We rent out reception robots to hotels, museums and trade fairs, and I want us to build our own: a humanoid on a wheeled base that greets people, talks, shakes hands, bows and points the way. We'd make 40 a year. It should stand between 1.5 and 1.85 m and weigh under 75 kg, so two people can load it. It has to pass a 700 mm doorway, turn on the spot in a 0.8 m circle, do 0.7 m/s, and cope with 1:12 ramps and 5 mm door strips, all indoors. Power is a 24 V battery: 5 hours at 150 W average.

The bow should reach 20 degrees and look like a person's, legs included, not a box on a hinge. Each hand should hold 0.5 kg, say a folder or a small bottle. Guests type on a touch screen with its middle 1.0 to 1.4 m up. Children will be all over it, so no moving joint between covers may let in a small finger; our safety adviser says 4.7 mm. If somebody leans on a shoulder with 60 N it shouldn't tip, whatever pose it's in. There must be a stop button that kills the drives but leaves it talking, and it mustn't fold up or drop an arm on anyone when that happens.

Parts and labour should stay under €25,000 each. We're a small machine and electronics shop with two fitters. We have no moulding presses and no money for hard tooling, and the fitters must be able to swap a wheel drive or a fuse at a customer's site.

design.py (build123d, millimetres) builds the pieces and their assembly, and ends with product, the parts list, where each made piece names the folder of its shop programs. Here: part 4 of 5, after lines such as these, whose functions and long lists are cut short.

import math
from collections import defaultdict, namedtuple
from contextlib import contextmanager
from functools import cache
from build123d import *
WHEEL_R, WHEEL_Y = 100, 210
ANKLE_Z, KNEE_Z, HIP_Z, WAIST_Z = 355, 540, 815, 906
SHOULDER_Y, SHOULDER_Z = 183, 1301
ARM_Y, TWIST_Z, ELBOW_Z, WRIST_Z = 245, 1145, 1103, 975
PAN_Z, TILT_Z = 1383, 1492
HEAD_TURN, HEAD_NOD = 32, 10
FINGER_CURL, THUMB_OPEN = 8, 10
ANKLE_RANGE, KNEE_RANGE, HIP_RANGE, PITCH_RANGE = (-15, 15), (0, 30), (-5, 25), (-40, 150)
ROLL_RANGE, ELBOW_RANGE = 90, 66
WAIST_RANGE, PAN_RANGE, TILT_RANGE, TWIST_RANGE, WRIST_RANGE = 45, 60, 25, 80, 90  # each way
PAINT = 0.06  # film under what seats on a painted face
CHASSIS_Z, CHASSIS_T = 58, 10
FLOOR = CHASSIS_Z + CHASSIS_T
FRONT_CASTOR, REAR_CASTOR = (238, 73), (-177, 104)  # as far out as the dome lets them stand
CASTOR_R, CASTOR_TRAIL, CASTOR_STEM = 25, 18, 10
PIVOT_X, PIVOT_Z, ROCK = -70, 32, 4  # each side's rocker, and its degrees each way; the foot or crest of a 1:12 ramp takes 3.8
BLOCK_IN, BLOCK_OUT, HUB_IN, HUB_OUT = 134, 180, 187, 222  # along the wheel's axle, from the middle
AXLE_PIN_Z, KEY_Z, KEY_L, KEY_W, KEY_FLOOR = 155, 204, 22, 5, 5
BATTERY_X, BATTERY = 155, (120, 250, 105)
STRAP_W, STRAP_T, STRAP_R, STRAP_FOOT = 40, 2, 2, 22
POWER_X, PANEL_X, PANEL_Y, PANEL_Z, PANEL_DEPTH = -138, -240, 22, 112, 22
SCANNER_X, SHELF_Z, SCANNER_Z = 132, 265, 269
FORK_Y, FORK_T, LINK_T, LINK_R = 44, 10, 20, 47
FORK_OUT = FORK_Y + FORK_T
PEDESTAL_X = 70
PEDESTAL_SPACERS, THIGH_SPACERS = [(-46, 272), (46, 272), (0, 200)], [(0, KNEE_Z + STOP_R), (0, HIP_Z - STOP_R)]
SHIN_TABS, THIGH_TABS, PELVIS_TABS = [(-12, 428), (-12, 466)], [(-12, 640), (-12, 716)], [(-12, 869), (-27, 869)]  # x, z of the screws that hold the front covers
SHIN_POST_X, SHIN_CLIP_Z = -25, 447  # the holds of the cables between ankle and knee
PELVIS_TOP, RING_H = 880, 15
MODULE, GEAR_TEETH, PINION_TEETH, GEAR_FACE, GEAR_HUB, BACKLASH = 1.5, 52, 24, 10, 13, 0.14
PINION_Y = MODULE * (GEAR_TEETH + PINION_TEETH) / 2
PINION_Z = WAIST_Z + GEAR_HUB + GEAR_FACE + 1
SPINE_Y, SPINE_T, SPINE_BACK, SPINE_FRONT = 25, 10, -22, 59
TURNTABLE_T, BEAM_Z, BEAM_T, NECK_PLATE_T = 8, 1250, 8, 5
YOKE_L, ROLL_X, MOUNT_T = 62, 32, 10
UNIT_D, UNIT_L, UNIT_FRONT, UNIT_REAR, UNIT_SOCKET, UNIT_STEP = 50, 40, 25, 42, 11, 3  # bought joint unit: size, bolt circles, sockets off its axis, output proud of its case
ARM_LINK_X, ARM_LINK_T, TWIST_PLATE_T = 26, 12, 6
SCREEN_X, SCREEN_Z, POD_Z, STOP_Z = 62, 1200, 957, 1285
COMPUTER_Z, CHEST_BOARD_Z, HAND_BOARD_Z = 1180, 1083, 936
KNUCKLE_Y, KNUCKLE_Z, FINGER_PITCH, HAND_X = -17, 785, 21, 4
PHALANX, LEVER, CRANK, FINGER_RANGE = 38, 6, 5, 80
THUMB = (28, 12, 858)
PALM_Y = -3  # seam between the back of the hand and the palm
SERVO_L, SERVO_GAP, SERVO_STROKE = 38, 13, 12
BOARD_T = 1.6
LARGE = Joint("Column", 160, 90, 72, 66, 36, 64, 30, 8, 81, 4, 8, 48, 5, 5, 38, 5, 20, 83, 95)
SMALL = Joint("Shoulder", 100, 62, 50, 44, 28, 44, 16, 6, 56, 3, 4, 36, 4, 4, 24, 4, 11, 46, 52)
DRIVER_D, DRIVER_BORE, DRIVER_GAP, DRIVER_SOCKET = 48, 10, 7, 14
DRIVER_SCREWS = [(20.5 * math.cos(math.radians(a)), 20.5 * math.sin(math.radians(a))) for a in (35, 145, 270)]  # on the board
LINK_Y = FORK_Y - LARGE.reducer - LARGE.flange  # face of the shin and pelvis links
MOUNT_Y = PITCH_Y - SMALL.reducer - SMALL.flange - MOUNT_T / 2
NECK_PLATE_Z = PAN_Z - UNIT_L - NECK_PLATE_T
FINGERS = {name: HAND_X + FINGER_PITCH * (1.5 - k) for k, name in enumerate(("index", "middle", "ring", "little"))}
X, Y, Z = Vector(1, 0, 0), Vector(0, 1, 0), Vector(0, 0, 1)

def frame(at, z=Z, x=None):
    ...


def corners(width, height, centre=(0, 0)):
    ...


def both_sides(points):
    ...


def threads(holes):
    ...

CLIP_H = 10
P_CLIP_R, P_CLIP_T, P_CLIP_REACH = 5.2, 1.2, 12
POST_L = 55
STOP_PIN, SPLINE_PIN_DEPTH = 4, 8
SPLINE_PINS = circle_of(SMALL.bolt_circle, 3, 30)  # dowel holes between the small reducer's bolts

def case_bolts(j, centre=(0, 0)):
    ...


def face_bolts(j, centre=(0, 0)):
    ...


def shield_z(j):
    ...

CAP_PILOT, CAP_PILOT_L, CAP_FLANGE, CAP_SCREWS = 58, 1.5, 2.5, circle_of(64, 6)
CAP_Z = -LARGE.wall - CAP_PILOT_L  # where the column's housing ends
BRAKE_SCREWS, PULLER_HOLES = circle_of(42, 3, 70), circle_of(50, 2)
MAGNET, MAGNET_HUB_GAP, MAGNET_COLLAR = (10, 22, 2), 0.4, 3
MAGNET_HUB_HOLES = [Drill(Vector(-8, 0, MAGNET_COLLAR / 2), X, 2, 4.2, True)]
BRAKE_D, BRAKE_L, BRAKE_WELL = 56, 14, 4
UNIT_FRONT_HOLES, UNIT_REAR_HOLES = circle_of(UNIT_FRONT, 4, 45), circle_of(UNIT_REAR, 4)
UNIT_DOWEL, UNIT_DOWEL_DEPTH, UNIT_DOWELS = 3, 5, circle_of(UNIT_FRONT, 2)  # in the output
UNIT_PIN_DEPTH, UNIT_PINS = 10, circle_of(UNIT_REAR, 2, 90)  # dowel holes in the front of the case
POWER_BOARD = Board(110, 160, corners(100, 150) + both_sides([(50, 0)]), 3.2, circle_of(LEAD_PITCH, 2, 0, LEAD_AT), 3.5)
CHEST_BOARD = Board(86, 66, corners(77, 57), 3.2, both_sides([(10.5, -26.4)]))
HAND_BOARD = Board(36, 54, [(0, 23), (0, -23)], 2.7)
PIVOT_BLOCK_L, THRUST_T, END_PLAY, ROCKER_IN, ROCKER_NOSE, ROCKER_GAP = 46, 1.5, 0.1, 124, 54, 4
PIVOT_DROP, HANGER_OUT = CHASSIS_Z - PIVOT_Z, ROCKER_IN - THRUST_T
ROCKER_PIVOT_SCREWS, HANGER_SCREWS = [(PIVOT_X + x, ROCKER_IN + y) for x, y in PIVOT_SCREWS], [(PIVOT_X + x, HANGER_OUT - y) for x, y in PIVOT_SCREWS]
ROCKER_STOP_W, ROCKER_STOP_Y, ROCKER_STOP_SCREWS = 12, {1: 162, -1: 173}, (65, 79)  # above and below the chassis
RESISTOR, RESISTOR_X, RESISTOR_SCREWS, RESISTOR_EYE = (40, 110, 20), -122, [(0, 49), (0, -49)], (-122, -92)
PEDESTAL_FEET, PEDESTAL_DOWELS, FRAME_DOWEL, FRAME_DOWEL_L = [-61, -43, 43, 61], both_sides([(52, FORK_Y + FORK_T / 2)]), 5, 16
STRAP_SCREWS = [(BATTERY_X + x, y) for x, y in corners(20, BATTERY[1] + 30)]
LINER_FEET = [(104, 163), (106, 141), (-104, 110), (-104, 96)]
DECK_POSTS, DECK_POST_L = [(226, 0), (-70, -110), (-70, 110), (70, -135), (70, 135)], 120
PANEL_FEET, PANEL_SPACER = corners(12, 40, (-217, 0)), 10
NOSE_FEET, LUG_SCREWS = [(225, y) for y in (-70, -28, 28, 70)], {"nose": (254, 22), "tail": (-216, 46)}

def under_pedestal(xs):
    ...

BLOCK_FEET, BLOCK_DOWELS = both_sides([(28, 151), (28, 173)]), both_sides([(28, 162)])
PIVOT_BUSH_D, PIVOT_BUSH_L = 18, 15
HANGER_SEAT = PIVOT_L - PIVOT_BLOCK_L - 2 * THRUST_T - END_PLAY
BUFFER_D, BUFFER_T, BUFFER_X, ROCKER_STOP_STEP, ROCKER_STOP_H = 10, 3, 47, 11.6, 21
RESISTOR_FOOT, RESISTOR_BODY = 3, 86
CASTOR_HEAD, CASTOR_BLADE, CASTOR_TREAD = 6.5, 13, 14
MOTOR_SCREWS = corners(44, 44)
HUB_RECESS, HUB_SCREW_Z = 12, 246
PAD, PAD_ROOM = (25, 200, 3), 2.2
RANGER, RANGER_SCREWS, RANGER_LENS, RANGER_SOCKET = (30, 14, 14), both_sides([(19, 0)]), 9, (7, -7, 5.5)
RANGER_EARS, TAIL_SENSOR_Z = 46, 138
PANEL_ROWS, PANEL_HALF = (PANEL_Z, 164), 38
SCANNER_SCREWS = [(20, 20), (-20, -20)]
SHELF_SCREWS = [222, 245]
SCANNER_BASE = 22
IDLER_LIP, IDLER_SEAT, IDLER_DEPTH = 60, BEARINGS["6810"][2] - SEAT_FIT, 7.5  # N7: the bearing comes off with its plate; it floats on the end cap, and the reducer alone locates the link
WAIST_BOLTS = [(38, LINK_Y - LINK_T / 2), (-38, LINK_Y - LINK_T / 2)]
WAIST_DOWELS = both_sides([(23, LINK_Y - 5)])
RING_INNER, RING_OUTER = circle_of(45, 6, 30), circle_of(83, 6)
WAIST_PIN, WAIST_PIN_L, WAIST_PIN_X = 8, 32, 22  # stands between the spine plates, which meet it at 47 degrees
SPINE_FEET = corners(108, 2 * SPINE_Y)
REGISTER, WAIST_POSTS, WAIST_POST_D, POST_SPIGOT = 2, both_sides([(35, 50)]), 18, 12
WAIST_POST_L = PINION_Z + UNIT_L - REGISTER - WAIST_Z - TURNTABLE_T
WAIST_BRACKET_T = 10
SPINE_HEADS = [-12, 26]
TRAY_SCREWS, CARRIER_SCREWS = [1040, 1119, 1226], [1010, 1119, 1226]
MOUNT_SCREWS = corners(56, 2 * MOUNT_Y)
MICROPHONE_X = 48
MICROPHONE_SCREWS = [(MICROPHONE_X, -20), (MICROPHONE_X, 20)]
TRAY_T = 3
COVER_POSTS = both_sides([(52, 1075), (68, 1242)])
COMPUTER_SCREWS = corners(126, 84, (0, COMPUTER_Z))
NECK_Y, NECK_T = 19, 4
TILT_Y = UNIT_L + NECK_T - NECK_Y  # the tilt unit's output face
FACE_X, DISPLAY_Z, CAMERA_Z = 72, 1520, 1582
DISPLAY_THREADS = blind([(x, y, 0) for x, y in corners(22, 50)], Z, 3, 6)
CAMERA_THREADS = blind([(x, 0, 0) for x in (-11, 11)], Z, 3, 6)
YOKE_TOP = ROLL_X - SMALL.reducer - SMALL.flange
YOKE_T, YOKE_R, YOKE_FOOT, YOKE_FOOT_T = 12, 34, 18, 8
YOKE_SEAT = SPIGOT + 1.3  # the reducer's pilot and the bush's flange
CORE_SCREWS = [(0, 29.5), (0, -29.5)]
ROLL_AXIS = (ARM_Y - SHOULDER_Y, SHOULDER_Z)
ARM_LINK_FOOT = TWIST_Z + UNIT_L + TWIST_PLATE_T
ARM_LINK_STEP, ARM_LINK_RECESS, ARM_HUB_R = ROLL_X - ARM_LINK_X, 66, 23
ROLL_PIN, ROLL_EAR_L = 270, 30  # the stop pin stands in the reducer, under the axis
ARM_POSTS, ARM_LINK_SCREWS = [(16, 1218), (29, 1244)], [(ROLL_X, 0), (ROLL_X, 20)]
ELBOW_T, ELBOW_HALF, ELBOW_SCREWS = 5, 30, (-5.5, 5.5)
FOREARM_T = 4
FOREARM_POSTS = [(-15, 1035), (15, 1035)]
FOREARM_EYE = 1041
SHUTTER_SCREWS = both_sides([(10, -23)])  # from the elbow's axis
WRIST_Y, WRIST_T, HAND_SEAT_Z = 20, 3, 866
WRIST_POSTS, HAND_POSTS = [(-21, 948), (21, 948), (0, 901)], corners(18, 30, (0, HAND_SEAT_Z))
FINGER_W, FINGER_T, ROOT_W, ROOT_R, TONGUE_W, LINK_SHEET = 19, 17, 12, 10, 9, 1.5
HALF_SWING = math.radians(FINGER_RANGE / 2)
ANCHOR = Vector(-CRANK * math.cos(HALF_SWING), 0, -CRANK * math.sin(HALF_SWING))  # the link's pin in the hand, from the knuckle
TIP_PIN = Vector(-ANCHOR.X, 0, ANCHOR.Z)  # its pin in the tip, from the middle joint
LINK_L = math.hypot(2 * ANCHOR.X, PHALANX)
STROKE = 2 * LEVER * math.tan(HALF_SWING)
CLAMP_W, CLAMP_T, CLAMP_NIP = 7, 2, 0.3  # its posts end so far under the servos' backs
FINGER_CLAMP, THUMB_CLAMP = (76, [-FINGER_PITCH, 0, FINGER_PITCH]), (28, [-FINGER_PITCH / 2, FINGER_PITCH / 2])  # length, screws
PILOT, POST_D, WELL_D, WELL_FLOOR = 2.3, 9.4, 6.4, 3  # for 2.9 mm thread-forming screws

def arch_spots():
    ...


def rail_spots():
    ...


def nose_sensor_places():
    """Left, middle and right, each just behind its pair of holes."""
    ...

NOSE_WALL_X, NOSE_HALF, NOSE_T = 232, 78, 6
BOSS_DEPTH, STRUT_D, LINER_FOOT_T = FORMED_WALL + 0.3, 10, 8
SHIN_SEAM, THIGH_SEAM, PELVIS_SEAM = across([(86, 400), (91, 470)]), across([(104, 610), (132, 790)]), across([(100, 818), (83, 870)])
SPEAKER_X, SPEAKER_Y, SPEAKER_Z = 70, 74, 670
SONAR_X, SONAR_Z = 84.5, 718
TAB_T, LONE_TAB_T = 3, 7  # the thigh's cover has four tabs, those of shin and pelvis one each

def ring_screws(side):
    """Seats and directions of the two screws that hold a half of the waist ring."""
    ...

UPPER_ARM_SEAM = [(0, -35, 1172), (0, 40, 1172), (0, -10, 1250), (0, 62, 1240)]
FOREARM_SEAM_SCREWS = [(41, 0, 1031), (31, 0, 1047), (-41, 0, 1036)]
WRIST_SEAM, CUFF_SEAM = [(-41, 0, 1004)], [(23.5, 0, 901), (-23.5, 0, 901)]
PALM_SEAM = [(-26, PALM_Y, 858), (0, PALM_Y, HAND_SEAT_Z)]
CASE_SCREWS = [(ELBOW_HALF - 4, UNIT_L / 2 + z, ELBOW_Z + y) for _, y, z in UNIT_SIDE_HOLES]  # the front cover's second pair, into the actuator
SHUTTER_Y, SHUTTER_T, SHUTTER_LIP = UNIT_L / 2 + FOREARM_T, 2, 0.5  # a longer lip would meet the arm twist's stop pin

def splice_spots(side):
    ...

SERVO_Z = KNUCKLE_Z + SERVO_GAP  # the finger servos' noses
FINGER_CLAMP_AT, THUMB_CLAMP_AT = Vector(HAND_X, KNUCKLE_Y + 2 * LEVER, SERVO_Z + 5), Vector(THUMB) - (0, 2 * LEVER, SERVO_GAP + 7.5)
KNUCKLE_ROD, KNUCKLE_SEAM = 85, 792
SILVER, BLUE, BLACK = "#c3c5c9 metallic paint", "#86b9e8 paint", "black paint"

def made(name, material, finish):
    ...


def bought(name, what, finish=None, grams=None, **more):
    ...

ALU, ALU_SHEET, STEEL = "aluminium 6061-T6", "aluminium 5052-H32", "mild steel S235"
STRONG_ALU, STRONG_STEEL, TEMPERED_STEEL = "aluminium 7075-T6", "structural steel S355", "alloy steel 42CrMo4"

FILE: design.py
made("Head frame", ALU_SHEET, "aluminium")
bought("Face display", "dot matrix face display 84 x 84 on an aluminium back, USB, 5 V 2 W", "black aluminium", 85, material="aluminium", threads=threads(DISPLAY_THREADS))
bought("Head camera", "USB camera module with hub, 5 V 1 W", "black plastic", 20, threads=threads(CAMERA_THREADS))
# The arm's frame bears 75 N at the palm, at which the shoulder gives way, within 0.6 of yield
made("Shoulder yoke", ALU, "black aluminium")
made("Twist plate", ALU, "aluminium")
made("Elbow bracket", STRONG_STEEL, "blackened steel")
made("Right forearm bracket", TEMPERED_STEEL, "blackened steel")
made("Left forearm bracket", TEMPERED_STEEL, "blackened steel")
made("Wrist bracket", TEMPERED_STEEL, "blackened steel")
made("Hand board", "FR4", "green plastic")
SERVO = "micro linear servo actuator 5 V 2 W, 12 mm stroke, 50 N, with back-drivable screw, current limit and potentiometer"
bought("Digit servo", SERVO, "black plastic", 16)
bought("Digit servo rod", SERVO, "steel", 3, material="steel")
made("Finger root", "resin", "#cdbfa6 plastic")
made("Finger tip", "resin", "#cdbfa6 plastic")
made("Little finger tip", "resin", "#cdbfa6 plastic")
made("Finger link", "stainless steel 304", "stainless steel")
made("Finger servo clamp", "stainless steel 304", "stainless steel")
made("Thumb servo clamp", "stainless steel 304", "stainless steel")
bought("Knuckle rod", "knurled pin 3 x 85, straight knurl at one end, hardened", "zinc steel", 4.4, material="steel")
bought("Anchor rod", "knurled pin 2 x 85, straight knurl at one end, hardened", "zinc steel", 2, material="steel")
bought("Middle pin", "knurled pin 2 x 18, straight knurl at one end, hardened", "zinc steel", 0.4, material="steel")
bought("Link pin", "knurled pin 2 x 8, straight knurl at one end, hardened", "zinc steel", 0.2, material="steel")
bought("Thumb pin", "knurled pin 2 x 22, straight knurl at one end, hardened", "zinc steel", 0.5, material="steel")
bought("Board spacer", "nylon spacer 3.2 x 6 x 6", "white plastic", 0.2, material="PA6")
bought("Hand board spacer", "nylon spacer 2.7 x 5 x 4", "white plastic", 0.1, material="PA6")
bought("Battery lead clip", "self-adhesive cable clip, 11.5 mm", "white plastic", 1, material="PA6")
bought("Trunk clip", "self-adhesive cable clip, 8 mm", "white plastic", 1, material="PA6")
bought("Trunk P-clip", "nylon P-clip, 8 mm, for M4", "white plastic", 1, material="PA6")
bought("Column clip", "self-adhesive cable clip, 6 mm", "white plastic", 1, material="PA6")
bought("Cable clip", "self-adhesive cable clip, 4 mm", "white plastic", 1, material="PA6")
bought("Lead clip", "self-adhesive cable clip, 3 mm", "white plastic", 1, material="PA6")

# Covers: dome, chest, back and visor are vacuum-formed and trimmed, the bezel is cut by laser, the others are printed in tough resin
made("Front deck", "resin", SILVER)
made("Rear deck", "resin", SILVER)
made("Shin front cover", "resin", SILVER)
made("Shin back cover", "resin", SILVER)
made("Thigh front cover", "resin", SILVER)
made("Thigh back cover", "resin", SILVER)
made("Shin accent", "resin", BLUE)
made("Thigh accent", "resin", BLUE)
bought("Speaker", "loudspeaker 40 mm, 8 ohm 3 W, with a JST PH socket", "black plastic", 40)
bought("Ultrasonic sensor", "ultrasonic range sensor, 24 V 0.5 W, RS-485", "aluminium", 12)
made("Pelvis front cover", "resin", SILVER)
made("Pelvis back cover", "resin", SILVER)
made("Waist ring half", "resin", BLUE)
made("Chest cover", "ABS", SILVER)
made("Back cover", "ABS", SILVER)
made("Screen surround", "resin", SILVER)
made("Bezel", "acrylic", "black plastic")
made("Camera pod", "resin", SILVER)
made("Collar half", "resin", BLACK)
made("Left head cover", "resin", SILVER)
made("Right head cover", "resin", SILVER)
made("Visor window", "PC", "#0c0c10 plastic")
made("Shoulder core", "resin", BLACK)
made("Elbow shutter", "resin", SILVER)
made("Wrist splice", "resin", "#3a3a3c plastic")
for hand in ("Right", "Left"):
    made(f"{hand} dome half", "ABS", SILVER)
    for hidden in ("arch liner", "nose lug", "tail lug", "flank strip", "shoulder strip"):
        made(f"{hand} {hidden}", "resin", "#3a3a3c plastic")
    made(f"{hand} upper arm link", STRONG_ALU, "aluminium")
    for cover in ("dome pocket", "upper arm front cover", "upper arm back cover", "elbow front cover", "elbow back cover", "forearm inner cover", "forearm outer cover",
                  "wrist inner cover", "wrist outer cover", "hand back", "palm", "thumb"):
        made(f"{hand} {cover}", "resin", SILVER)


# ================================================================ assembly
PLACES, BODIES = defaultdict(list), defaultdict(list, base=[])
JOINS, JOINTS, LOOPS, COUPLES, DRIVES, TOOLS, ROLLING, STOPS = ([] for _ in range(8))
STEPS = [[]]
HERE = Location()
UNITS = {}  # what the harnesses reach: copy and place, by name
STAGES = {}  # the steps after which harnesses are laid


def copy(piece, place, body):
    PLACES[piece].append(place)
    BODIES[body].append(f"{piece}-{len(PLACES[piece])}")
    return BODIES[body][-1]


def copies(piece, shape):
    return [place * shape for place in PLACES[piece]]


def spot(place, x=0.0, y=0.0, z=0.0):
    return (place * Pos(x, y, z)).position


def heading(place, way=Z):
    return spot(place, *way) - place.position


def plain(v):
    return [round(c, 4) + 0.0 for c in v]


def step(names, way=None, travel=60):
    STEPS[-1].append({"put": list(names), **({"from": plain(way), "travel": travel} if way is not None else {})})


def stage(name):
    STAGES[name] = STEPS[-1][-1]["put"][0]


def put(piece, place, body, way=None, travel=60, **joined):
    """One copy in a step of its own; joined names the kind of join and the other copy."""
    name = copy(piece, place, body)
    step([name], way, travel)
    JOINS.extend([name, other, kind] for kind, other in joined.items())
    return name


def put_unit(parts, place, way=None, travel=60):
    names = [copy(piece, place, body) for piece, body in parts]
    step(names, way, travel)
    return names


@contextmanager
def aside(name, way=None, travel=60):
    """What is put inside is built on the bench, then brought to its place as one."""
    STEPS.append([])
    yield
    inner = STEPS.pop()
    STEPS[-1].append({"group": name, "steps": inner})
    step(["@" + name], way, travel)


SCREW_NAMES = {"ISO4762": "Cap screw M", "ISO7380": "Button screw M", "ISO10642": "Countersunk screw M", "TAPPING": "Cover screw "}
LOCKED_FROM = {"ISO4762": 2.5, "ISO10642": 3, "ISO7380": 6}  # none beside ABS, which thread lock cracks


def screws(size, length, places, body, standard="ISO4762", well=1):
    piece = f"{SCREW_NAMES[standard]}{size}x{length}" + " with thread lock" * (size >= LOCKED_FROM.get(standard, math.inf))
    bought(piece, f"{standard} {'' if standard == 'TAPPING' else 'M'}{size}x{length}")
    ways = defaultdict(list)
    for place in places:
        ways[tuple(plain(heading(place)))].append(copy(piece, place, body))
    for way, names in ways.items():
        step(names, way, length + well)


def on(place, points, z, flip=False):
    return [place * Pos(x, y, z) * Rot(180 * flip, 0, 0) for x, y in points]


def seam_screws(points, way, body, at=frame):
    screws(2.9, 9.5, [at(Vector(p) + way * WELL_FLOOR, way) for p in points], body, "TAPPING", 32)


def last(piece):
    return f"{piece}-{len(PLACES[piece])}"


def hinge(name, parent, child, at, axis, limits=None, kind="hinge", **more):
    JOINTS.append({"name": name, "type": kind, "on": parent, "moves": child, "at": plain(at), "axis": plain(axis), **({"range": list(limits)} if limits else {}), **more})


def drive(name, by, rated, peak, speed, brake=False):
    DRIVES.append({"joint": name, "by": list(by), "rated": rated, "peak": peak, "speed": speed, "brake": brake})


def bearing(use, place, inner_body, outer_body, way, travel=60):
    return put_unit([(f"{use} bearing inner ring", inner_body), (f"{use} bearing outer ring", outer_body)], place, way, travel)


def clip(name, piece, at, normal, along, body, host):
    place = frame(at, normal, along)
    UNITS[name] = (put(piece, place, body, normal, 6, glue=host), place)  # by its own adhesive pad


def bush(host, place, body):
    put("Cable bush", place, body, heading(place), 8, press=host)


def own_joint(j, name, place, fixed, output, turn=0):
    """Builds one of the maker's joints, brings it to its link and bolts it there; turn clocks the reducer's dowel holes. Gives stator and rotor."""
    out, rotor_body, n = heading(place), f"{name} rotor", j.name

    def at(z, flip=False):
        return on(place, [(0, 0)], z, flip)[0]

    with aside(f"{name} joint", out, j.rear):
        housing = put(f"{n} motor housing", place, fixed)
        stator = put(f"{n} stator", at(shield_z(j) - 1), fixed, out, glue=housing)
        with aside(f"{name} shaft", out, j.rear):
            shaft = put(f"{n} rotor shaft", place, rotor_body)
            rotor = put(f"{n} rotor", at(shield_z(j) - 1), rotor_body, out, glue=shaft)
            with aside(f"{name} shield", out, 25):
                shield = put(f"{n} bearing shield", at(shield_z(j)), fixed)
                front = bearing("Rotor", at(shield_z(j)), rotor_body, fixed, -out, 15)
            if j is SMALL:
                rear = bearing("Rotor", at(-j.wall - 5), rotor_body, fixed, -out, 15)
                JOINS.extend([[rear[0], shaft, "press"], [rear[1], housing, "glue"]])
        if j is LARGE:
            with aside(f"{name} end cap", -out, 30):
                cap = put("Column end cap", place, fixed)
                JOINS.append([bearing("Rotor", at(-j.wall - 5), rotor_body, fixed, out, 15)[1], cap, "press"])
                UNITS[f"{name} brake"] = (put_unit([("Column brake", fixed), ("Column brake disc", rotor_body)], at(-j.wall), out, 15)[0], at(-j.wall, True))
                screws(3, 16, on(place, BRAKE_SCREWS, BRAKE_L - BRAKE_WELL - j.wall), fixed)
            screws(3, 10, on(place, CAP_SCREWS, CAP_Z - CAP_FLANGE, True), fixed, "ISO10642")
        flexspline, wave = copy(f"{n} flexspline", place, output), copy(f"{n} wave generator", place, rotor_body)
        step([copy(f"{n} circular spline", place * Rot(0, 0, turn), fixed), flexspline, wave], out, 20)
        tube = put(f"{n} encoder tube", place, output, -out, j.rear + 5, glue=flexspline)
        with aside(f"{name} magnet", -out, 15):  # with the board off and its set screw out, the reducer draws off
            hub = at(-j.rear - MAGNET_HUB_GAP, True)
            put("Output encoder magnet", hub * Pos(0, 0, MAGNET_COLLAR), output, -out, 10, glue=put("Magnet hub", hub, output))
        put("Set screw M2x4 with thread lock", hub * frame(MAGNET_HUB_HOLES[0].at, -X), output, heading(hub, -X), 6)
        put("Driver spacer", at(-j.rear, True), fixed, -out, 15)
        board = put("Driver board", at(-j.rear - DRIVER_GAP, True), fixed, -out, 15)
        screws(2, 12, on(at(-j.rear - DRIVER_GAP, True), DRIVER_SCREWS, BOARD_T), fixed)
        stage(name)
    screws(j.bolt, 50 if j is LARGE else 30, on(place, case_bolts(j), -j.step), fixed)
    seated = "press" if j is LARGE else "glue"
    JOINS.extend([[front[0], shaft, "press"], [front[1], shield, seated], [shield, housing, seated], [wave, shaft, "glue"]])
    hinge(rotor_body, fixed, rotor_body, spot(place, z=shield_z(j)), out)
    same = out.dot(Vector(next(joint["axis"] for joint in JOINTS if joint["name"] == name))) * (1 if any(k["name"] == name and k["moves"] == output for k in JOINTS) else -1)
    COUPLES.append({"follows": rotor_body, "drive": name, "ratio": -j.ratio * round(same), "between": [wave, flexspline], "unit": True})
    UNITS[name], UNITS[f"{name} stator"] = (board, at(-j.rear - DRIVER_GAP, True)), (stator, at(shield_z(j) - 1 - j.stack, True))
    return stator, rotor


def actuator(name, place, fixed, output, way=None, travel=30, turn=0, dowels=UNIT_DOWELS, stop=None):
    """A bought joint unit with the dowels in its output; stop is the side of its case that takes a stop pin."""
    names = [copy("Joint actuator", place, fixed), copy("Joint actuator output", place * Rot(0, 0, turn), output)]
    step(names, way, travel)
    UNITS[name] = (names[0], place)
    for at in on(place * Rot(0, 0, turn), dowels, -UNIT_DOWEL_DEPTH):
        put("Output dowel", at, output, heading(place), 10, glue=names[1])
    if stop is not None:
        at = max(on(place, UNIT_PINS, -UNIT_STEP - UNIT_PIN_DEPTH), key=lambda hole: hole.position.dot(stop))
        put("Stop pin", at, fixed, heading(place), 10, glue=names[0])
    return names


def mounted_board(name, piece, board, place, body):
    step([copy("Board spacer", p, body) for p in on(place, board.holes, 0)], heading(place), 10)
    UNITS[name] = (put(piece, place * Pos(0, 0, 6), body, heading(place), 20), place * Pos(0, 0, 6))
    screws(3, 12, on(place, board.holes, 6 + BOARD_T), body)


def build_chassis():
    chassis = put("Chassis", Pos(0, 0, CHASSIS_Z), "base")
    for place in on(HERE, PEDESTAL_DOWELS, FLOOR - FRAME_DOWEL_L / 2):
        put("Frame dowel", place, "base", Z, 12, press=chassis)
    for s in (1, -1):
        put("Pivot hanger", frame((PIVOT_X, s * HANGER_OUT, PIVOT_Z), Y * -s, X * s), "base", -Z, 20)
        screws(6, 20, on(HERE, [(x, s * y) for x, y in HANGER_SCREWS], FLOOR), "base")
    place = frame((RESISTOR_X, 0, CHASSIS_Z), -Z, X)  # in the open air, with the chassis as its heat sink
    UNITS["braking resistor"] = (put("Braking resistor", place, "base", -Z, 20), place)
    screws(4, 10, on(place, RESISTOR_SCREWS, RESISTOR_FOOT), "base")
    for place in on(HERE, [RESISTOR_EYE], FLOOR) + on(HERE, [RESISTOR_EYE], CHASSIS_Z, True):
        bush(chassis, place, "base")


def castor(name, x, y, body):
    hub, parts = Vector(x - CASTOR_TRAIL, y, CASTOR_R), [copy("Castor plate", Pos(x, y, 0), body), copy("Castor fork", Pos(x, y, 0), name)]
    hinge(name, body, name, (x, y, CHASSIS_Z - 4), Z)
    for k, way in enumerate((Y, -Y), 1):
        wheel, at = f"{name} wheel {k}", hub + way * ((CASTOR_BLADE + CASTOR_TREAD) / 2 + 0.15)
        parts.append(copy("Castor wheel", frame(at, way), wheel))
        hinge(wheel, name, wheel, at, Y)
        ROLLING.append([wheel, parts[-1]])
    step(parts, -Z, 20)


def build_wheel(side, turn):
    """The drive slides in on its rocker, with its motor through the pedestal's arch."""
    wheel, carrier, about = f"{side} wheel", f"{side} suspension", Rot(0, 0, turn)
    place = about * frame((0, 0, WHEEL_R), -Y, X)
    out = heading(place)
    s = round(out.Y)
    pivot = frame((PIVOT_X, s * ROCKER_IN, PIVOT_Z), out, X * -s)

    def this_side(points):
        return [(x, s * y) for x, y in points]

    with aside(f"{wheel} drive", out, 170):
        motor = put_unit([("Wheel gearmotor", carrier), ("Wheel gearmotor shaft", wheel)], place)
        with aside(f"{wheel} axle", out, 40):
            axle = put("Axle", place, wheel)
            rings = [bearing("Wheel", place * Pos(0, 0, z), wheel, carrier, way) for z, way in ((BLOCK_IN + 3, -out), (BLOCK_OUT - 15, out))]
        pin = put("Axle pin", place * frame((-12, 0, AXLE_PIN_Z), X), wheel, heading(place, X), 30, press=motor[1])
        JOINS.extend([name, axle, "press"] for name in (pin, rings[0][0], rings[1][0]))
        with aside(f"{side} rocker", out, 100):
            rocker = put("Rocker", Pos(0, 0, CHASSIS_Z) if s > 0 else Pos(0, 0, FLOOR) * Rot(180, 0, 0), carrier)
            for at in on(HERE, this_side(BLOCK_DOWELS), FLOOR - FRAME_DOWEL_L / 2):
                put("Frame dowel", at, carrier, Z, 12, press=rocker)
            put("Bearing block", place, carrier, Z, 20)
            screws(6, 20, on(HERE, this_side(BLOCK_FEET), CHASSIS_Z, True), carrier)
            with aside(f"{side} pivot block", -Z, 20):
                housing = put("Pivot block", pivot, carrier)
                for depth in (PIVOT_BLOCK_L - PIVOT_BUSH_L - 0.5, 0.5):
                    put("Pivot bush", pivot * Pos(0, 0, depth), carrier, -out, 50, press=housing)
            screws(6, 20, on(HERE, this_side(ROCKER_PIVOT_SCREWS), FLOOR), carrier)
        screws(4, 12, on(place, MOTOR_SCREWS, BLOCK_IN - 6, True), carrier)
    put("Thrust washer", pivot * Pos(0, 0, -THRUST_T), "base", -Z, 30)
    put("Thrust washer", pivot * Pos(0, 0, PIVOT_BLOCK_L + END_PLAY), "base", out, 10)
    put("Pivot screw", pivot * Pos(0, 0, -THRUST_T - HANGER_SEAT), "base", out, 95)
    hinge(carrier, "base", carrier, spot(pivot, z=PIVOT_BLOCK_L / 2), Y, (-ROCK, ROCK), holds_by="load")
    for up, y in ROCKER_STOP_Y.items():
        way, face = Z * up, FLOOR if up > 0 else CHASSIS_Z
        with aside(f"{side} {'upper' if up > 0 else 'lower'} stop", way, 20):
            holder = put("Rocker stop", frame((0, s * y + up * ROCKER_STOP_W / 2, face), Y * -up, X), "base")
            buffer = put("Rocker buffer", frame((BUFFER_X, s * y, face + up * ROCKER_STOP_STEP), -way), "base", -way, 10, glue=holder)
        screws(5, 30, [frame((x, s * y, face + up * ROCKER_STOP_H), way) for x in ROCKER_STOP_SCREWS], "base")
        STOPS.append({"joint": carrier, "at": -up * ROCK, "between": [rocker, buffer]})
    for end, at, body in (("front", FRONT_CASTOR, "base"), ("rear", REAR_CASTOR, carrier)):
        castor(f"{side} {end} castor", *this_side([at])[0], body)
    with aside(f"{side} liner", Z, 130):
        liner = put(f"{side.title()} arch liner", HERE, "base")
        for p, n in arch_spots() + rail_spots():
            p, n = (Vector(v.X, -out.Y * v.Y, v.Z) for v in (p, n))
            put("Threaded insert M3", frame(p - n * BOSS_DEPTH, n), "base", n, 8, glue=liner)
    for at in on(HERE, this_side(LINER_FEET), FLOOR + LINER_FOOT_T):
        screws(4, 16, [at], "base")
    put("Axle key", place * Pos(0, 0, KEY_Z), wheel, heading(place, X), 10, press=axle)
    with aside(f"{wheel} rim", out):
        put("Tyre", place, wheel, -out, glue=put("Wheel rim", place, wheel))
    put("Hub cap", place, wheel, out, 30)
    screws(6, 35, [place * Pos(0, 0, HUB_SCREW_Z)], wheel, "ISO7380")
    hinge(wheel, carrier, wheel, spot(place, z=160), Y)
    drive(wheel, motor, 8, 20, 480, True)
    ROLLING.append([wheel, last("Tyre")])
    UNITS[wheel] = (motor[0], place)


def build_base():
    body = "base"
    build_wheel("right", 0)
    build_wheel("left", 180)
    with aside("nose frame", Z):
        put("Nose frame", HERE, body)
        for name, place in zip(("left", "middle", "right"), nose_sensor_places()):
            UNITS[f"{name} nose sensor"] = (put("Range sensor", place, body, heading(place), 20), place)
            screws(2.9, 9.5, on(place, RANGER_SCREWS, 2), body, "TAPPING")
    screws(4, 12, on(HERE, NOSE_FEET, FLOOR + NOSE_T), body)
    UNITS["battery"] = (put("Battery", Pos(BATTERY_X, 0, FLOOR), body, Z), Pos(BATTERY_X, 0, FLOOR))
    put("Battery pad", Pos(BATTERY_X, 0, FLOOR + BATTERY[2] - PAD_ROOM), body, Z, 10, glue=UNITS["battery"][0])
    strap = put("Battery strap", Pos(BATTERY_X, 0, FLOOR), body, Z, 120)
    screws(5, 8, on(Pos(0, 0, FLOOR), STRAP_SCREWS, STRAP_T), body)
    clip("nose lead at battery", "Lead clip", (BATTERY_X, BATTERY[1] / 2 + STRAP_T, 100), Y, X, body, strap)
    step([copy("Deck post", place, body) for place in on(HERE, DECK_POSTS, FLOOR)], Z, 20)
    step([copy("Panel spacer", place, body) for place in on(HERE, PANEL_FEET, FLOOR)], Z, 10)
    put("Rear panel", frame((PANEL_X, 0, FLOOR + PANEL_SPACER), Z, -X), body, Z, 20)
    screws(4, 20, on(Pos(0, 0, FLOOR + PANEL_SPACER), PANEL_FEET, 2), body)
    for pieces, z in zip((("Main switch", "Charging socket"), ("Reset button", "Brake release switch")), PANEL_ROWS):
        for piece, y in zip(pieces, (-PANEL_Y, PANEL_Y)):
            place = frame((PANEL_X, y, z), -X, Y)
            UNITS[piece.lower()] = (put(piece, place, body, -X, 30), place)
            put("Panel nut", place * Pos(0, 0, -5), body, X, 25)
    place = frame((PANEL_X - 6, 0, TAIL_SENSOR_Z), -X, Y)
    step([copy("Board spacer", p, body) for p in on(place, RANGER_SCREWS, -6)], -X, 10)
    UNITS["tail sensor"] = (put("Range sensor", place, body, -X, 20), place)
    screws(3, 12, on(place, RANGER_SCREWS, 2), body)
    mounted_board("power", "Power board", POWER_BOARD, Pos(POWER_X, 0, FLOOR), body)
    for turn in (0, 180):
        put("Scanner shelf", Rot(0, 0, turn) * frame((SCANNER_X, 0, SHELF_Z), -Z, -X), body, heading(Rot(0, 0, turn), X), 20)
        screws(4, 10, [Rot(0, 0, turn) * frame((PEDESTAL_X + 3, s * (FORK_Y + FORK_T / 2), z), X) for z in SHELF_SCREWS for s in (1, -1)], body)


def plate_at(y):
    """A plate that stands in the side view, from y toward the robot's right."""
    return frame((0, y, 0), -Y, X)


def column_place(z):
    return frame((0, FORK_Y, z), Y, X)


def column_joint(name, z, fixed, output, speed):
    """All three are alike: 0.9 N m at 4.1 A, times 160 and 0.7, is 100 N m; the peak takes 6.5 A."""
    drive(name, own_joint(LARGE, name, column_place(z), fixed, output), 100, 160, speed, True)


def output_screws(z, body):
    screws(LARGE.face_bolt, 20, on(column_place(z), face_bolts(LARGE), FORK_T), body)


def close_fork(piece, spacers, body, links):
    step([copy("Fork spacer", p, body) for p in on(plate_at(FORK_Y), spacers, 0)], -Y, 100)
    screws(8, 25, on(plate_at(FORK_OUT), spacers, 0, True), body, "ISO7380")
    with aside(f"{body} idler", -Y, 40):
        plate = put(piece, plate_at(-FORK_Y), body)
        for z, link in links.items():
            JOINS.append([bearing("Idler", frame((0, -FORK_Y - IDLER_DEPTH, z), Y, X), link, body, Y, 15)[1], plate, "press"])
    screws(8, 25, on(plate_at(-FORK_OUT), spacers, 0), body, "ISO7380")
    return plate


def build_column():
    hinge("ankle", "base", "shin", (0, 0, ANKLE_Z), Y, ANKLE_RANGE)
    hinge("knee", "shin", "thigh", (0, 0, KNEE_Z), -Y, KNEE_RANGE)
    hinge("hip", "thigh", "pelvis", (0, 0, HIP_Z), Y, HIP_RANGE)
    with aside("column", Z, 120):
        shin = put("Shin link", plate_at(LINK_Y - LINK_T) * Rot(0, 180, 0), "shin")
        column_joint("ankle", ANKLE_Z, "shin", "base", 15)
        column_joint("knee", KNEE_Z, "shin", "thigh", 20)
        pedestal = put("Pedestal drive plate", plate_at(FORK_Y) * Rot(0, 180, 0), "base", Y, 20)
        output_screws(ANKLE_Z, "base")
        pedestal_idler = close_fork("Pedestal idler plate", PEDESTAL_SPACERS, "base", {ANKLE_Z: "shin"})
        thigh = put("Thigh drive plate", plate_at(FORK_Y) * Rot(0, 180, 0), "thigh", Y, 20)
        output_screws(KNEE_Z, "thigh")
        with aside("pelvis", -Y, 20):
            put("Pelvis link", plate_at(LINK_Y - LINK_T) * Rot(0, 180, 0), "pelvis")
            column_joint("hip", HIP_Z, "pelvis", "thigh", 20)
        output_screws(HIP_Z, "thigh")
        thigh_idler = close_fork("Thigh idler plate", THIGH_SPACERS, "thigh", {KNEE_Z: "shin", HIP_Z: "pelvis"})
    screws(6, 20, on(Pos(0, 0, CHASSIS_Z), under_pedestal(PEDESTAL_FEET), 0, True), "base")  # into the bare chassis, while the column lies on the bench
    clip("trunk at pedestal", "Trunk clip", (0, FORK_OUT, 232), Y, Z, "base", pedestal)
    post = frame((SHIN_POST_X, LINK_Y, SHIN_CLIP_Z), Y, Z)
    put("Cover post", post, "shin", Y, 10)
    UNITS["trunk at shin"] = (put("Trunk P-clip", post * Pos(0, 0, POST_L), "shin", Y, 10), post * Pos(0, P_CLIP_REACH, POST_L + P_CLIP_R - CLIP_H))
    screws(4, 10, [post * Pos(0, 0, POST_L + 2 * P_CLIP_T)], "shin", "ISO7380")
    clip("trunk at thigh", "Trunk clip", (6, FORK_OUT, 678), Y, Z, "thigh", thigh)
    clip("bus at pedestal", "Column clip", (0, -FORK_OUT, 238), -Y, Z, "base", pedestal_idler)
    clip("bus at thigh", "Cable clip", (0, -FORK_OUT, 678), -Y, Z, "thigh", thigh_idler)
    clip("sonar lead", "Cable clip", (10, -FORK_OUT, 697), -Y, Z, "thigh", thigh_idler)
    clip("bus at shin", "Column clip", (0, LINK_Y - LINK_T, SHIN_CLIP_Z), -Y, Z, "shin", shin)
    clip("scanner lead", "Lead clip", (35, FORK_Y, 158), -Y, X, "base", pedestal)
    clip("battery lead", "Battery lead clip", (0, -FORK_OUT, 152), -Y, X, "base", pedestal_idler)
    clip("nose lead at pedestal", "Lead clip", (0, FORK_OUT, 152), Y, X, "base", pedestal)

def build_torso():
    body, top = "torso", Pos(0, 0, WAIST_Z)
    hinge("waist", "pelvis", body, (0, 0, WAIST_Z - RING_H / 2), Z, (-WAIST_RANGE, WAIST_RANGE))
    for place in on(HERE, WAIST_DOWELS, PELVIS_TOP - FRAME_DOWEL_L / 2):
        put("Frame dowel", place, "pelvis", Z, 12, press=last("Pelvis link"))
    with aside("waist plate", Z, 30):
        plate = put("Waist plate", Pos(0, 0, PELVIS_TOP), "pelvis")
        clip("trunk at pelvis", "Trunk clip", (0, 36, PELVIS_TOP), -Z, Y, "pelvis", plate)
    screws(8, 25, on(Pos(0, 0, PELVIS_TOP), WAIST_BOLTS, 6), "pelvis", "ISO7380")
    put_unit([("Waist bearing inner ring", "pelvis"), ("Waist bearing outer ring", body)], top, Z, 20)
    with aside("turntable", Z, 20):
        put("Turntable", top, body)
        step([copy("Waist post", p, body) for p in on(top, WAIST_POSTS, TURNTABLE_T)], Z, 10)
        screws(6, 20, on(top, WAIST_POSTS, -REGISTER, True), body)
    screws(4, 16, on(top, RING_OUTER, TURNTABLE_T), body)
    wheel = put("Waist gear", top, "pelvis", Z, 30)
    screws(4, 45, on(top, RING_INNER, GEAR_HUB + GEAR_FACE), "pelvis")
    put("Waist stop pin", top * Pos(WAIST_PIN_X, 0, GEAR_HUB + GEAR_FACE - WAIST_PIN_L / 2), "pelvis", Z, 20, press=wheel)
    bracket = top * Pos(0, 0, TURNTABLE_T + WAIST_POST_L)
    with aside("waist drive", Z, 60):
        place = frame((0, PINION_Y, PINION_Z), -Z, X)
        drive("waist", actuator("waist", place, body, "waist pinion", dowels=UNIT_DOWELS[:1]), 12, 24, 45)  # at the waist, after the spur pair
        pinion = put("Waist pinion", place, "waist pinion", -Z, 20)
        screws(3, 16, on(place, UNIT_FRONT_HOLES, 1 + GEAR_FACE), "waist pinion")
        put("Waist bracket", bracket, body, Z, 20)
        screws(3, 14, on(bracket * Pos(0, PINION_Y), UNIT_REAR_HOLES, WAIST_BRACKET_T), body)
    screws(6, 20, on(bracket, WAIST_POSTS, WAIST_BRACKET_T), body)
    with aside("left spine", Z, 70):
        left = put("Spine plate", plate_at(SPINE_Y + SPINE_T / 2), body)
        clip("trunk at spine", "Trunk clip", (-14, SPINE_Y - SPINE_T / 2, 972), -Y, Vector(-0.4, 0, 1), body, left)
    right = put("Spine plate", plate_at(SPINE_T / 2 - SPINE_Y), body, Z, 40)
    screws(6, 20, on(top, SPINE_FEET, -REGISTER, True), body)
    clip("depth lead", "Cable clip", (15, SPINE_T / 2 - SPINE_Y, 1005), Y, Z, body, right)
    hinge("waist pinion", body, "waist pinion", (0, PINION_Y, PINION_Z + 10), Z)
    COUPLES.append({"follows": "waist pinion", "drive": "waist", "ratio": GEAR_TEETH / PINION_TEETH, "between": [pinion, wheel]})

    front = frame((SPINE_FRONT, 0, 0), X, Y)
    with aside("screen carrier", X, 20):
        put("Screen carrier", front, body)
        UNITS["depth"] = (put("Depth camera", front * Pos(0, POD_Z, TRAY_T), body, X, 20), front * Pos(0, POD_Z, TRAY_T))
        screws(3, 8, on(front, both_sides([(38, POD_Z)]), 0, True), body)
    screws(3, 10, on(front, both_sides([(SPINE_Y, z) for z in CARRIER_SCREWS]), TRAY_T), body, "ISO10642")
    with aside("shoulder beam", Z, 20):
        beam = put("Shoulder beam", Pos(0, 0, BEAM_Z), body)
        step([copy("Shoulder mount", Rot(0, 0, turn) * frame((0, MOUNT_T / 2 - MOUNT_Y, SHOULDER_Z), -Y, X), body) for turn in (0, 180)], Z, 20)
        screws(5, 20, on(Pos(0, 0, BEAM_Z), MOUNT_SCREWS, 0, True), body)
    screws(6, 20, on(Pos(0, 0, BEAM_Z), [(x, s * SPINE_Y) for x in SPINE_HEADS for s in (1, -1)], BEAM_T), body)
    clip("neck lead", "Lead clip", (-27, -42, BEAM_Z + BEAM_T), Z, Y, body, beam)
    UNITS["screen"] = (put("Touch screen", front * Pos(0, SCREEN_Z, TRAY_T), body, X, 20), front * Pos(0, SCREEN_Z, TRAY_T))
    screws(4, 8, on(front, corners(75, 75, (0, SCREEN_Z)), 0, True), body)
    back = frame((SPINE_BACK, 0, 0), -X, -Y)
    with aside("chest tray", -X, 20):
        tray = put("Chest tray", back, body)
        for place in on(back, COVER_POSTS + COMPUTER_SCREWS, 0, True):
            put("Clinch nut", place, body, X, 5, press=tray)  # clinched
    screws(3, 10, on(back, both_sides([(SPINE_Y, z) for z in TRAY_SCREWS]), TRAY_T), body, "ISO10642")
    clip("waist lead", "Lead clip", (SPINE_BACK - TRAY_T, 38, 1040), -X, Y, body, tray)
    UNITS["computer"] = (put("Computer", back * Pos(0, COMPUTER_Z, TRAY_T), body, -X, 20), back * Pos(0, COMPUTER_Z, TRAY_T))
    screws(4, 8, on(back, COMPUTER_SCREWS, TRAY_T + 2), body)
    for a in ARMS:
        clip(a.body("arm lead"), "Cable clip", a.way((-59, -56, 1192)), a.way(-Y), Z, body, UNITS["computer"][0])
    mounted_board("chest", "Chest board", CHEST_BOARD, back * Pos(0, CHEST_BOARD_Z, TRAY_T), body)
    step([copy("Cover post", p, body) for p in on(back, COVER_POSTS, TRAY_T)], -X, 10)


HEAD_PLACE = Rot(0, 0, HEAD_TURN)


def build_neck():
    plate = Pos(0, 0, NECK_PLATE_Z)
    hinge("neck pan", "torso", "neck", (0, 0, PAN_Z - 10), Z, (-PAN_RANGE - HEAD_TURN, PAN_RANGE - HEAD_TURN))
    hinge("neck tilt", "neck", "head", (0, 0, TILT_Z), heading(HEAD_PLACE, Y), (-TILT_RANGE - HEAD_NOD, TILT_RANGE - HEAD_NOD))
    with aside("neck plate", Z, 20):
        clip("microphone lead", "Lead clip", (-15, 40, NECK_PLATE_Z + NECK_PLATE_T), Z, X, "torso", put("Neck plate", plate, "torso"))
        drive("neck pan", actuator("neck pan", Pos(0, 0, PAN_Z), "torso", "neck", Z, turn=HEAD_TURN, stop=Y), 6, 12, 90)
        screws(3, 10, on(plate, UNIT_REAR_HOLES, 0, True), "torso")
        place = plate * Pos(MICROPHONE_X, 0, NECK_PLATE_T)
        UNITS["microphone"] = (put("Microphone", place, "torso", Z, 20), place)
        screws(3, 8, on(plate, MICROPHONE_SCREWS, NECK_PLATE_T + 3), "torso")
    screws(5, 16, on(plate, MOUNT_SCREWS, NECK_PLATE_T), "torso")
    foot = HEAD_PLACE * frame((0, 0, PAN_Z), Z, -Y)
    bush(put("Neck bracket", foot, "neck", Z, 20), foot * Pos(0, 0, NECK_T), "neck")
    screws(3, 10, on(foot, UNIT_FRONT_HOLES, NECK_T), "neck")
    tilt = HEAD_PLACE * frame((0, TILT_Y, TILT_Z), Y, X)
    drive("neck tilt", actuator("neck tilt", tilt, "neck", "head", heading(tilt), turn=90, stop=-Z), 6, 12, 60)
    screws(3, 10, on(tilt, UNIT_REAR_HOLES, -UNIT_L - NECK_T, True), "neck")
    with aside("head frame", heading(tilt), 60):
        head_copy = put("Head frame", HEAD_PLACE * frame((0, TILT_Y + 3, TILT_Z), -Y, X), "head")
        clip("head lead", "Lead clip", spot(HEAD_PLACE, 51, TILT_Y, 1545), -heading(tilt), Z, "head", head_copy)
        for piece, z, holes in (("Face display", DISPLAY_Z, DISPLAY_THREADS), ("Head camera", CAMERA_Z, CAMERA_THREADS)):
            place = HEAD_PLACE * frame((FACE_X, 0, z), X, Y)
            UNITS[piece.lower()] = (put(piece, place, "head", heading(place), 20), place)
            screws(3, 8, on(place, [(h.at.X, h.at.Y) for h in holes], -3, True), "head")
    screws(3, 8, on(tilt, UNIT_FRONT_HOLES, 3), "head")


class Arm:
    """Turns places and directions about the right arm's upright axis into those of either arm."""

    def __init__(self, hand):
        self.hand, self.side, self.sign = hand, hand.lower(), 1 if hand == "Right" else -1
        self.origin = Pos(0, -ARM_Y * self.sign, 0)

    def way(self, v):
        v = Vector(v)
        return Vector(v.X, v.Y * self.sign, v.Z)

    def point(self, p):
        return self.way(Vector(p) - Y * ARM_Y)

    def at(self, p, z=Z, x=None):
        return frame(self.point(p), self.way(z), None if x is None else self.way(x))

    def body(self, name):
        return name if name == "torso" else f"{self.side} {name}"

    def hinge(self, name, parent, child, at, axis, limits=None):
        hinge(self.body(name), self.body(parent), self.body(child), self.point(at), self.way(axis) * self.sign, limits)
        return self.body(name)


ARMS = [Arm("Right"), Arm("Left")]


def build_arm(a):
    shoulder, upper, elbow, forearm, hand = (a.body(name) for name in ("shoulder", "upper arm", "elbow", "forearm", "hand"))
    centre, outward = Vector(0, *ROLL_AXIS), a.way(-Y)
    pitch = a.at(centre + Y * YOKE_L, -Y, X)
    name = a.hinge("shoulder pitch", "torso", "shoulder", centre + Y * YOKE_L, -Y, PITCH_RANGE)
    drive(name, own_joint(SMALL, name, pitch, "torso", shoulder), 16, 37, 70)  # at 1.8 and 4.1 A
    for at in on(pitch, [SPLINE_PINS[0 if a.sign > 0 else 1], SPLINE_PINS[2]], -SMALL.step - SPLINE_PIN_DEPTH):
        put("Stop pin", at, "torso", outward, 12, glue=last("Shoulder circular spline"))
    yoke = a.at(centre, X, Y)
    with aside(a.body("yoke"), outward, 20):
        put("Yoke bush", pitch * frame((0, 0, YOKE_SEAT), -Z), shoulder, -outward, 12, press=put("Shoulder yoke", yoke, shoulder))
    screws(4, 14, on(pitch, face_bolts(SMALL), YOKE_FOOT_T), shoulder)
    put("Shoulder core", yoke, shoulder, -X, 60)
    screws(3, 8, on(yoke, CORE_SCREWS, YOKE_TOP - YOKE_T - 2, True), shoulder)
    roll = yoke * Pos(0, 0, ROLL_X)
    name = a.hinge("shoulder roll", "shoulder", "upper arm", centre, -X, (0, ROLL_RANGE))
    turn = 0 if a.sign > 0 else 180  # the left yoke lies the other way up
    drive(name, own_joint(SMALL, name, roll, shoulder, upper, turn), 16, 37, 70)
    put("Stop pin", roll * Rot(0, 0, turn + ROLL_PIN) * Pos(SMALL.bolt_circle / 2, 0, -SMALL.step - SPLINE_PIN_DEPTH), shoulder, X, 12, glue=last("Shoulder circular spline"))
    with aside(a.body("upper arm"), X, 20):
        put(f"{a.hand} upper arm link", a.at((ARM_LINK_X, 0, 0), X, Y), upper)
        twist = a.at((0, 0, TWIST_Z), -Z, X)
        with aside(a.body("twist drive"), -Z, 20):
            name = a.hinge("arm twist", "upper arm", "elbow", (0, 0, TWIST_Z + 10), Z, (-TWIST_RANGE, TWIST_RANGE))
            drive(name, actuator(name, twist, upper, elbow, stop=-outward), 6, 12, 90)
            put("Twist plate", a.origin * (Pos(0, 0, TWIST_Z + UNIT_L) if a.sign > 0 else Pos(0, 0, ARM_LINK_FOOT) * Rot(180, 0, 0)), upper, Z, 20)
            screws(3, 12, on(twist, UNIT_REAR_HOLES, -UNIT_L - TWIST_PLATE_T, True), upper)
        screws(5, 16, [a.at((x, y, TWIST_Z + UNIT_L), -Z) for x, y in ARM_LINK_SCREWS], upper)
    screws(4, 12, on(roll, face_bolts(SMALL), ARM_LINK_T - ARM_LINK_STEP), upper)
    bush(put("Elbow bracket", a.at((0, 0, TWIST_Z), -Z, -Y), elbow, -Z, 20), twist * Pos(0, 0, ELBOW_T), elbow)
    screws(3, 10, on(twist, UNIT_FRONT_HOLES, ELBOW_T), elbow)
    bend = a.at((0, UNIT_L / 2, ELBOW_Z), Y, X)
    name = a.hinge("elbow", "elbow", "forearm", (0, 0, ELBOW_Z), -Y, (0, ELBOW_RANGE))
    drive(name, actuator(name, bend, elbow, forearm, -outward, stop=Z), 6, 12, 90)
    screws(3, 10, on(bend, UNIT_REAR_HOLES, -UNIT_L - ELBOW_T, True), elbow)
    wrist = a.at((0, 0, WRIST_Z), -Z, X)
    with aside(a.body("forearm"), -outward, 20):
        name = a.hinge("wrist twist", "forearm", "hand", (0, 0, WRIST_Z + 10), Z, (-WRIST_RANGE, WRIST_RANGE))
        drive(name, actuator(name, wrist, forearm, hand, stop=-outward), 6, 12, 120)
        bracket = a.at((0, 0, WRIST_Z + UNIT_L), Z, Y)
        UNITS[a.body("forearm bracket")] = (put(f"{a.hand} forearm bracket", bracket, forearm, Z, 20), bracket)
        screws(3, 10, on(bracket, UNIT_REAR_HOLES[1:], FOREARM_T), forearm)
        for z in (ELBOW_Z, FOREARM_EYE):
            bush(UNITS[a.body("forearm bracket")][0], a.at((0, UNIT_L / 2 + FOREARM_T, z), Y), forearm)
    screws(3, 10, on(bend, UNIT_FRONT_HOLES, FOREARM_T), forearm)
    shutter = frame(a.point((0, 0, ELBOW_Z)), -outward, X * -a.sign)
    put("Elbow shutter", shutter, forearm, -outward, 15)
    screws(3, 6, on(shutter, SHUTTER_SCREWS, SHUTTER_Y + SHUTTER_T), forearm, well=12)
    bush(put("Wrist bracket", a.at((0, 0, WRIST_Z), -Z, -Y), hand, -Z, 20), wrist * Pos(0, 0, WRIST_T), hand)
    screws(3, 8, on(wrist, UNIT_FRONT_HOLES, WRIST_T), hand)
    bed = frame(a.point((0, WRIST_T - WRIST_Y, HAND_BOARD_Z)), -outward, X * -a.sign)
    step([copy("Hand board spacer", p, hand) for p in on(bed, HAND_BOARD.holes, 0)], -outward, 10)
    UNITS[a.body("hand board")] = (put("Hand board", bed * Pos(0, 0, 4), hand, -outward, 20), bed * Pos(0, 0, 4))
    screws(2.5, 8, on(bed, HAND_BOARD.holes, 4 + BOARD_T), hand, well=12)
    build_hand(a)


def tip_angle(curl):
    """How far the link turns a finger's tip when its root is curled so far."""
    middle, low, high = spot(Rot(0, -curl, 0), z=-PHALANX), curl, 2 * curl + 15
    for _ in range(40):
        angle = (low + high) / 2
        low, high = (angle, high) if (middle + spot(Rot(0, -angle, 0), *TIP_PIN) - ANCHOR).length > LINK_L else (low, angle)
    return low


def digit_servo(a, name, nose, way, bed, swing):
    """A servo whose pin stands in its digit's fork, which has turned by swing."""
    out = LEVER * math.tan(HALF_SWING - math.radians(swing))
    place, pin = a.at(nose, way, -bed), Vector(nose) + way * (SERVO_GAP + out)
    names = [copy("Digit servo", place, a.body("hand")), copy("Digit servo rod", a.at(pin, way, -bed), a.body(f"{name} rod"))]
    hinge(a.body(f"{name} rod"), a.body("hand"), a.body(f"{name} rod"), a.point(nose), way, (round(-STROKE / 2 - out, 2), round(STROKE / 2 - out, 2)), "slide")
    fork = -bed * LEVER + way * out
    LOOPS.append({"between": [a.body(name), a.body(f"{name} rod")], "at": plain(a.point(pin)), "axis": [1, 0, 0], "type": "slot", "along": plain(a.way(fork).normalized())})
    STEPS[-1].append({"put": names, "path": [plain(a.way(fork).normalized() * 4.5), plain(a.way(-bed) * 30)]})
    drive(a.body(name), names, 0.2, 0.3, 80)  # a harder push drives the servo back, until the digit lies on its own stop
    UNITS[a.body(name)] = (names[0], place)
    return place * frame((-4, 0, -SERVO_L - 3.5), X)


def servo_clamp(a, piece, clamp, at, way):
    place = a.at(at, way, X)
    put(piece, place, a.body("hand"), heading(place), 10)
    screws(2.2, 6.5, on(place, [(x, 0) for x in clamp[1]], CLAMP_T), a.body("hand"), "TAPPING")


def build_hand(a):
    hand, inward = a.body("hand"), a.way(Y)
    with aside(hand, -inward, 40):
        back = put(f"{a.hand} hand back", a.origin, hand)
        for x, z in HAND_POSTS:
            put("Threaded insert M3", a.at((x, -WRIST_Y, z), Y), hand, inward, 8, glue=back)
        for name, x in FINGERS.items():
            finger, knuckle = f"{name} finger", a.at((x, KNUCKLE_Y, KNUCKLE_Z), Z, Y)
            root_body, tip_body, link_body = a.body(finger), a.body(f"{name} tip"), a.body(f"{name} link")
            root = knuckle * Rot(0, -FINGER_CURL, 0)
            tip = root * Pos(0, 0, -PHALANX) * Rot(0, FINGER_CURL - tip_angle(FINGER_CURL), 0)
            anchor, pin = spot(knuckle, *ANCHOR), spot(tip, *TIP_PIN)
            with aside(root_body, -Z, 30):
                tip_copy = put("Little finger tip" if name == "little" else "Finger tip", tip, tip_body)
                put("Finger link", frame(anchor - X * LINK_SHEET / 2, X, pin - anchor), link_body, heading(tip, X), 20)
                put("Link pin", frame(pin - X * 4, X), tip_body, X, 12, press=tip_copy)
                root_copy = put("Finger root", root, root_body, heading(root), 55)
                put("Middle pin", frame(tip.position - X * 9, X), root_body, X, 22, press=root_copy)
            a.hinge(finger, "hand", finger, (x, KNUCKLE_Y, KNUCKLE_Z), X, (-FINGER_CURL, FINGER_RANGE - FINGER_CURL))
            hinge(tip_body, root_body, tip_body, tip.position, X * a.sign)
            hinge(link_body, hand, link_body, anchor, X * a.sign)
            LOOPS.append({"between": [link_body, tip_body], "at": plain(pin), "axis": [1, 0, 0]})
        start = Vector(HAND_X - KNUCKLE_ROD / 2, KNUCKLE_Y, KNUCKLE_Z)
        put("Knuckle rod", a.at(start, X), hand, X, 90, press=back)
        put("Anchor rod", a.at(start + Vector(0, ANCHOR.X, ANCHOR.Z), X), hand, X, 90, press=back)
        ears = [digit_servo(a, f"{name} finger", (x, KNUCKLE_Y + LEVER, SERVO_Z), -Z, -Y, FINGER_CURL) for name, x in FINGERS.items()]
        screws(2.2, 6.5, ears, hand, "TAPPING")
        servo_clamp(a, "Finger servo clamp", FINGER_CLAMP, FINGER_CLAMP_AT, Y)
    screws(3, 8, [a.at((x, WRIST_T - WRIST_Y, z), Y) for x, z in HAND_POSTS], hand, well=20)  # 75 N at the palm pulls each with 110 N at most
    TOOLS.append({"on": back, "at": plain(a.point((HAND_X, PALM_Y, KNUCKLE_Z))), "payload_kg": 0.5})


def cover_arm(a):
    upper, elbow, forearm, hand = (a.body(name) for name in ("upper arm", "elbow", "forearm", "hand"))
    inward, pivot = a.way(Y), Vector(THUMB)
    with aside(a.body("palm"), inward, 25):
        palm = put(f"{a.hand} palm", a.origin, hand)
        put(f"{a.hand} thumb", Pos(a.point(pivot)), a.body("thumb"), inward, 30)
        put("Thumb pin", a.at(pivot - X * 11, X), hand, X, 35, press=palm)
        a.hinge("thumb", "hand", "thumb", pivot, X, (-THUMB_OPEN, FINGER_RANGE - THUMB_OPEN))
        screws(2.2, 6.5, [digit_servo(a, "thumb", pivot - Y * LEVER - Z * SERVO_GAP, Z, Y, THUMB_OPEN)], hand, "TAPPING")
        servo_clamp(a, "Thumb servo clamp", THUMB_CLAMP, THUMB_CLAMP_AT, -Y)
    stage(a.body("palm"))
    seam_screws(PALM_SEAM, Y, hand, a.at)
    for side, half in ((1, "front"), (-1, "back")):
        put(f"{a.hand} elbow {half} cover", a.origin, elbow, X * side)
        screws(3, 8, [a.at((side * (ELBOW_HALF + WELL_FLOOR), -(UNIT_L + ELBOW_T) / 2, ELBOW_Z + z), X * side) for z in ELBOW_SCREWS], elbow)
    screws(3, 10, [a.at(Vector(p) + X * WELL_FLOOR, X) for p in CASE_SCREWS], elbow, well=25)
    with aside(a.body("wrist cover"), -inward):
        put(f"{a.hand} wrist outer cover", a.origin, hand)
        put("Wrist splice", a.origin, hand, -X, 10)
        screws(2.2, 6.5, [a.at(p + n * PAINT, n) for p, n in splice_spots(-1)], hand, "TAPPING")
    screws(2.9, 9.5, [a.at((x, WRIST_T - WRIST_Y, z), Y) for x, z in WRIST_POSTS], hand, "TAPPING", 32)
    put(f"{a.hand} wrist inner cover", a.origin, hand, inward)
    screws(2.2, 6.5, [a.at(p + n * PAINT, n) for p, n in splice_spots(1)], hand, "TAPPING")
    seam_screws(WRIST_SEAM, Y, hand, a.at)
    seam_screws(CUFF_SEAM, -Y, hand, a.at)
    put(f"{a.hand} forearm inner cover", a.origin, forearm, inward)
    screws(2.9, 13, [a.at((x, UNIT_L / 2, z), -Y) for x, z in FOREARM_POSTS], forearm, "TAPPING")
    put(f"{a.hand} forearm outer cover", a.origin, forearm, -inward)
    seam_screws(FOREARM_SEAM_SCREWS, -Y, forearm, a.at)
    put(f"{a.hand} upper arm front cover", a.origin, upper, X)
    screws(2.9, 19, [a.at((ARM_LINK_X, y, z), -X) for y, z in ARM_POSTS], upper, "TAPPING")
    put(f"{a.hand} upper arm back cover", a.origin, upper, -X)
    seam_screws(UPPER_ARM_SEAM, -X, upper, a.at)


def pelvis_cover(end, side):
    with aside(f"pelvis {end}", X * side, 130):
        put(f"Pelvis {end} cover", HERE, "pelvis")
        put("Waist ring half", Rot(0, 0, 180 * (side > 0)), "pelvis", Z, 25)
        screws(2.9, 13, [frame(at, way) for at, way in ring_screws(side)], "pelvis", "TAPPING", 5)


def cover_legs_in_front():
    with aside("shin front", X, 100):
        cover = put("Shin front cover", HERE, "shin")
        put("Shin accent", HERE, "shin", X, 30, glue=cover)
    screws(4, 16, on(plate_at(LINK_Y + LONE_TAB_T), SHIN_TABS, 0, True), "shin")
    pelvis_cover("front", 1)
    screws(4, 16, on(plate_at(LINK_Y - LINK_T - LONE_TAB_T), PELVIS_TABS, 0), "pelvis")
    with aside("thigh front", X, 120):
        cover = put("Thigh front cover", HERE, "thigh")
        put("Thigh accent", HERE, "thigh", X, 30, glue=cover)
        for name, y in (("right speaker", -SPEAKER_Y), ("left speaker", SPEAKER_Y)):
            place = frame((SPEAKER_X, y, SPEAKER_Z), X, Y)
            UNITS[name] = (put("Speaker", place, "thigh", -X, 100, glue=cover), place)
        place = frame((SONAR_X, 0, SONAR_Z), X, Y)
        UNITS["sonar"] = (put("Ultrasonic sensor", place, "thigh", -X, 100, glue=cover), place)
    screws(4, 12, on(plate_at(FORK_OUT + TAB_T), THIGH_TABS, 0, True) + on(plate_at(-FORK_OUT - TAB_T), THIGH_TABS, 0), "thigh")


def cover_legs_and_base():
    pelvis_cover("back", -1)
    seam_screws(PELVIS_SEAM, -X, "pelvis")
    for body, points in (("shin", SHIN_SEAM), ("thigh", THIGH_SEAM)):
        put(f"{body.title()} back cover", HERE, body, -X, 110)
        seam_screws(points, -X, body)
    for side, end in ((1, "Front"), (-1, "Rear")):
        STEPS[-1].append({"put": [copy(f"{end} deck", HERE, "base")], "path": [[30 * side, 0, 6], [140 * side, 0, 40]]})
        place = Pos(side * SCANNER_X, 0, SCANNER_Z)
        UNITS[f"{end.lower()} scanner"] = (put("Laser scanner", place, "base", Z, 30), place)
        screws(3, 30, on(place, SCANNER_SCREWS, SCANNER_BASE), "base")
    stage("scanners")
    for a in ARMS:
        with aside(f"{a.side} dome", a.way(-Y), 260):
            dome = put(f"{a.hand} dome half", HERE, "base")
            put(f"{a.hand} dome pocket", HERE, "base", a.way(Y), 40, glue=dome)
            for end, (x, y) in LUG_SCREWS.items():
                lug = put(f"{a.hand} {end} lug", HERE, "base", X * math.copysign(1, -x), 40, glue=dome)
                put("Threaded insert M4", frame(a.way((x, -y, FLOOR)), -Z), "base", -Z, 10, glue=lug)
        # Either half comes off alone, and lays the power board and its fuses open
        screws(3, 8, [frame(a.way(p), a.way(n)) for p, n in arch_spots() + rail_spots()], "base", "ISO7380")
        screws(4, 16, [frame(a.way((x, -y, CHASSIS_Z)), -Z) for x, y in LUG_SCREWS.values()], "base", "ISO7380")
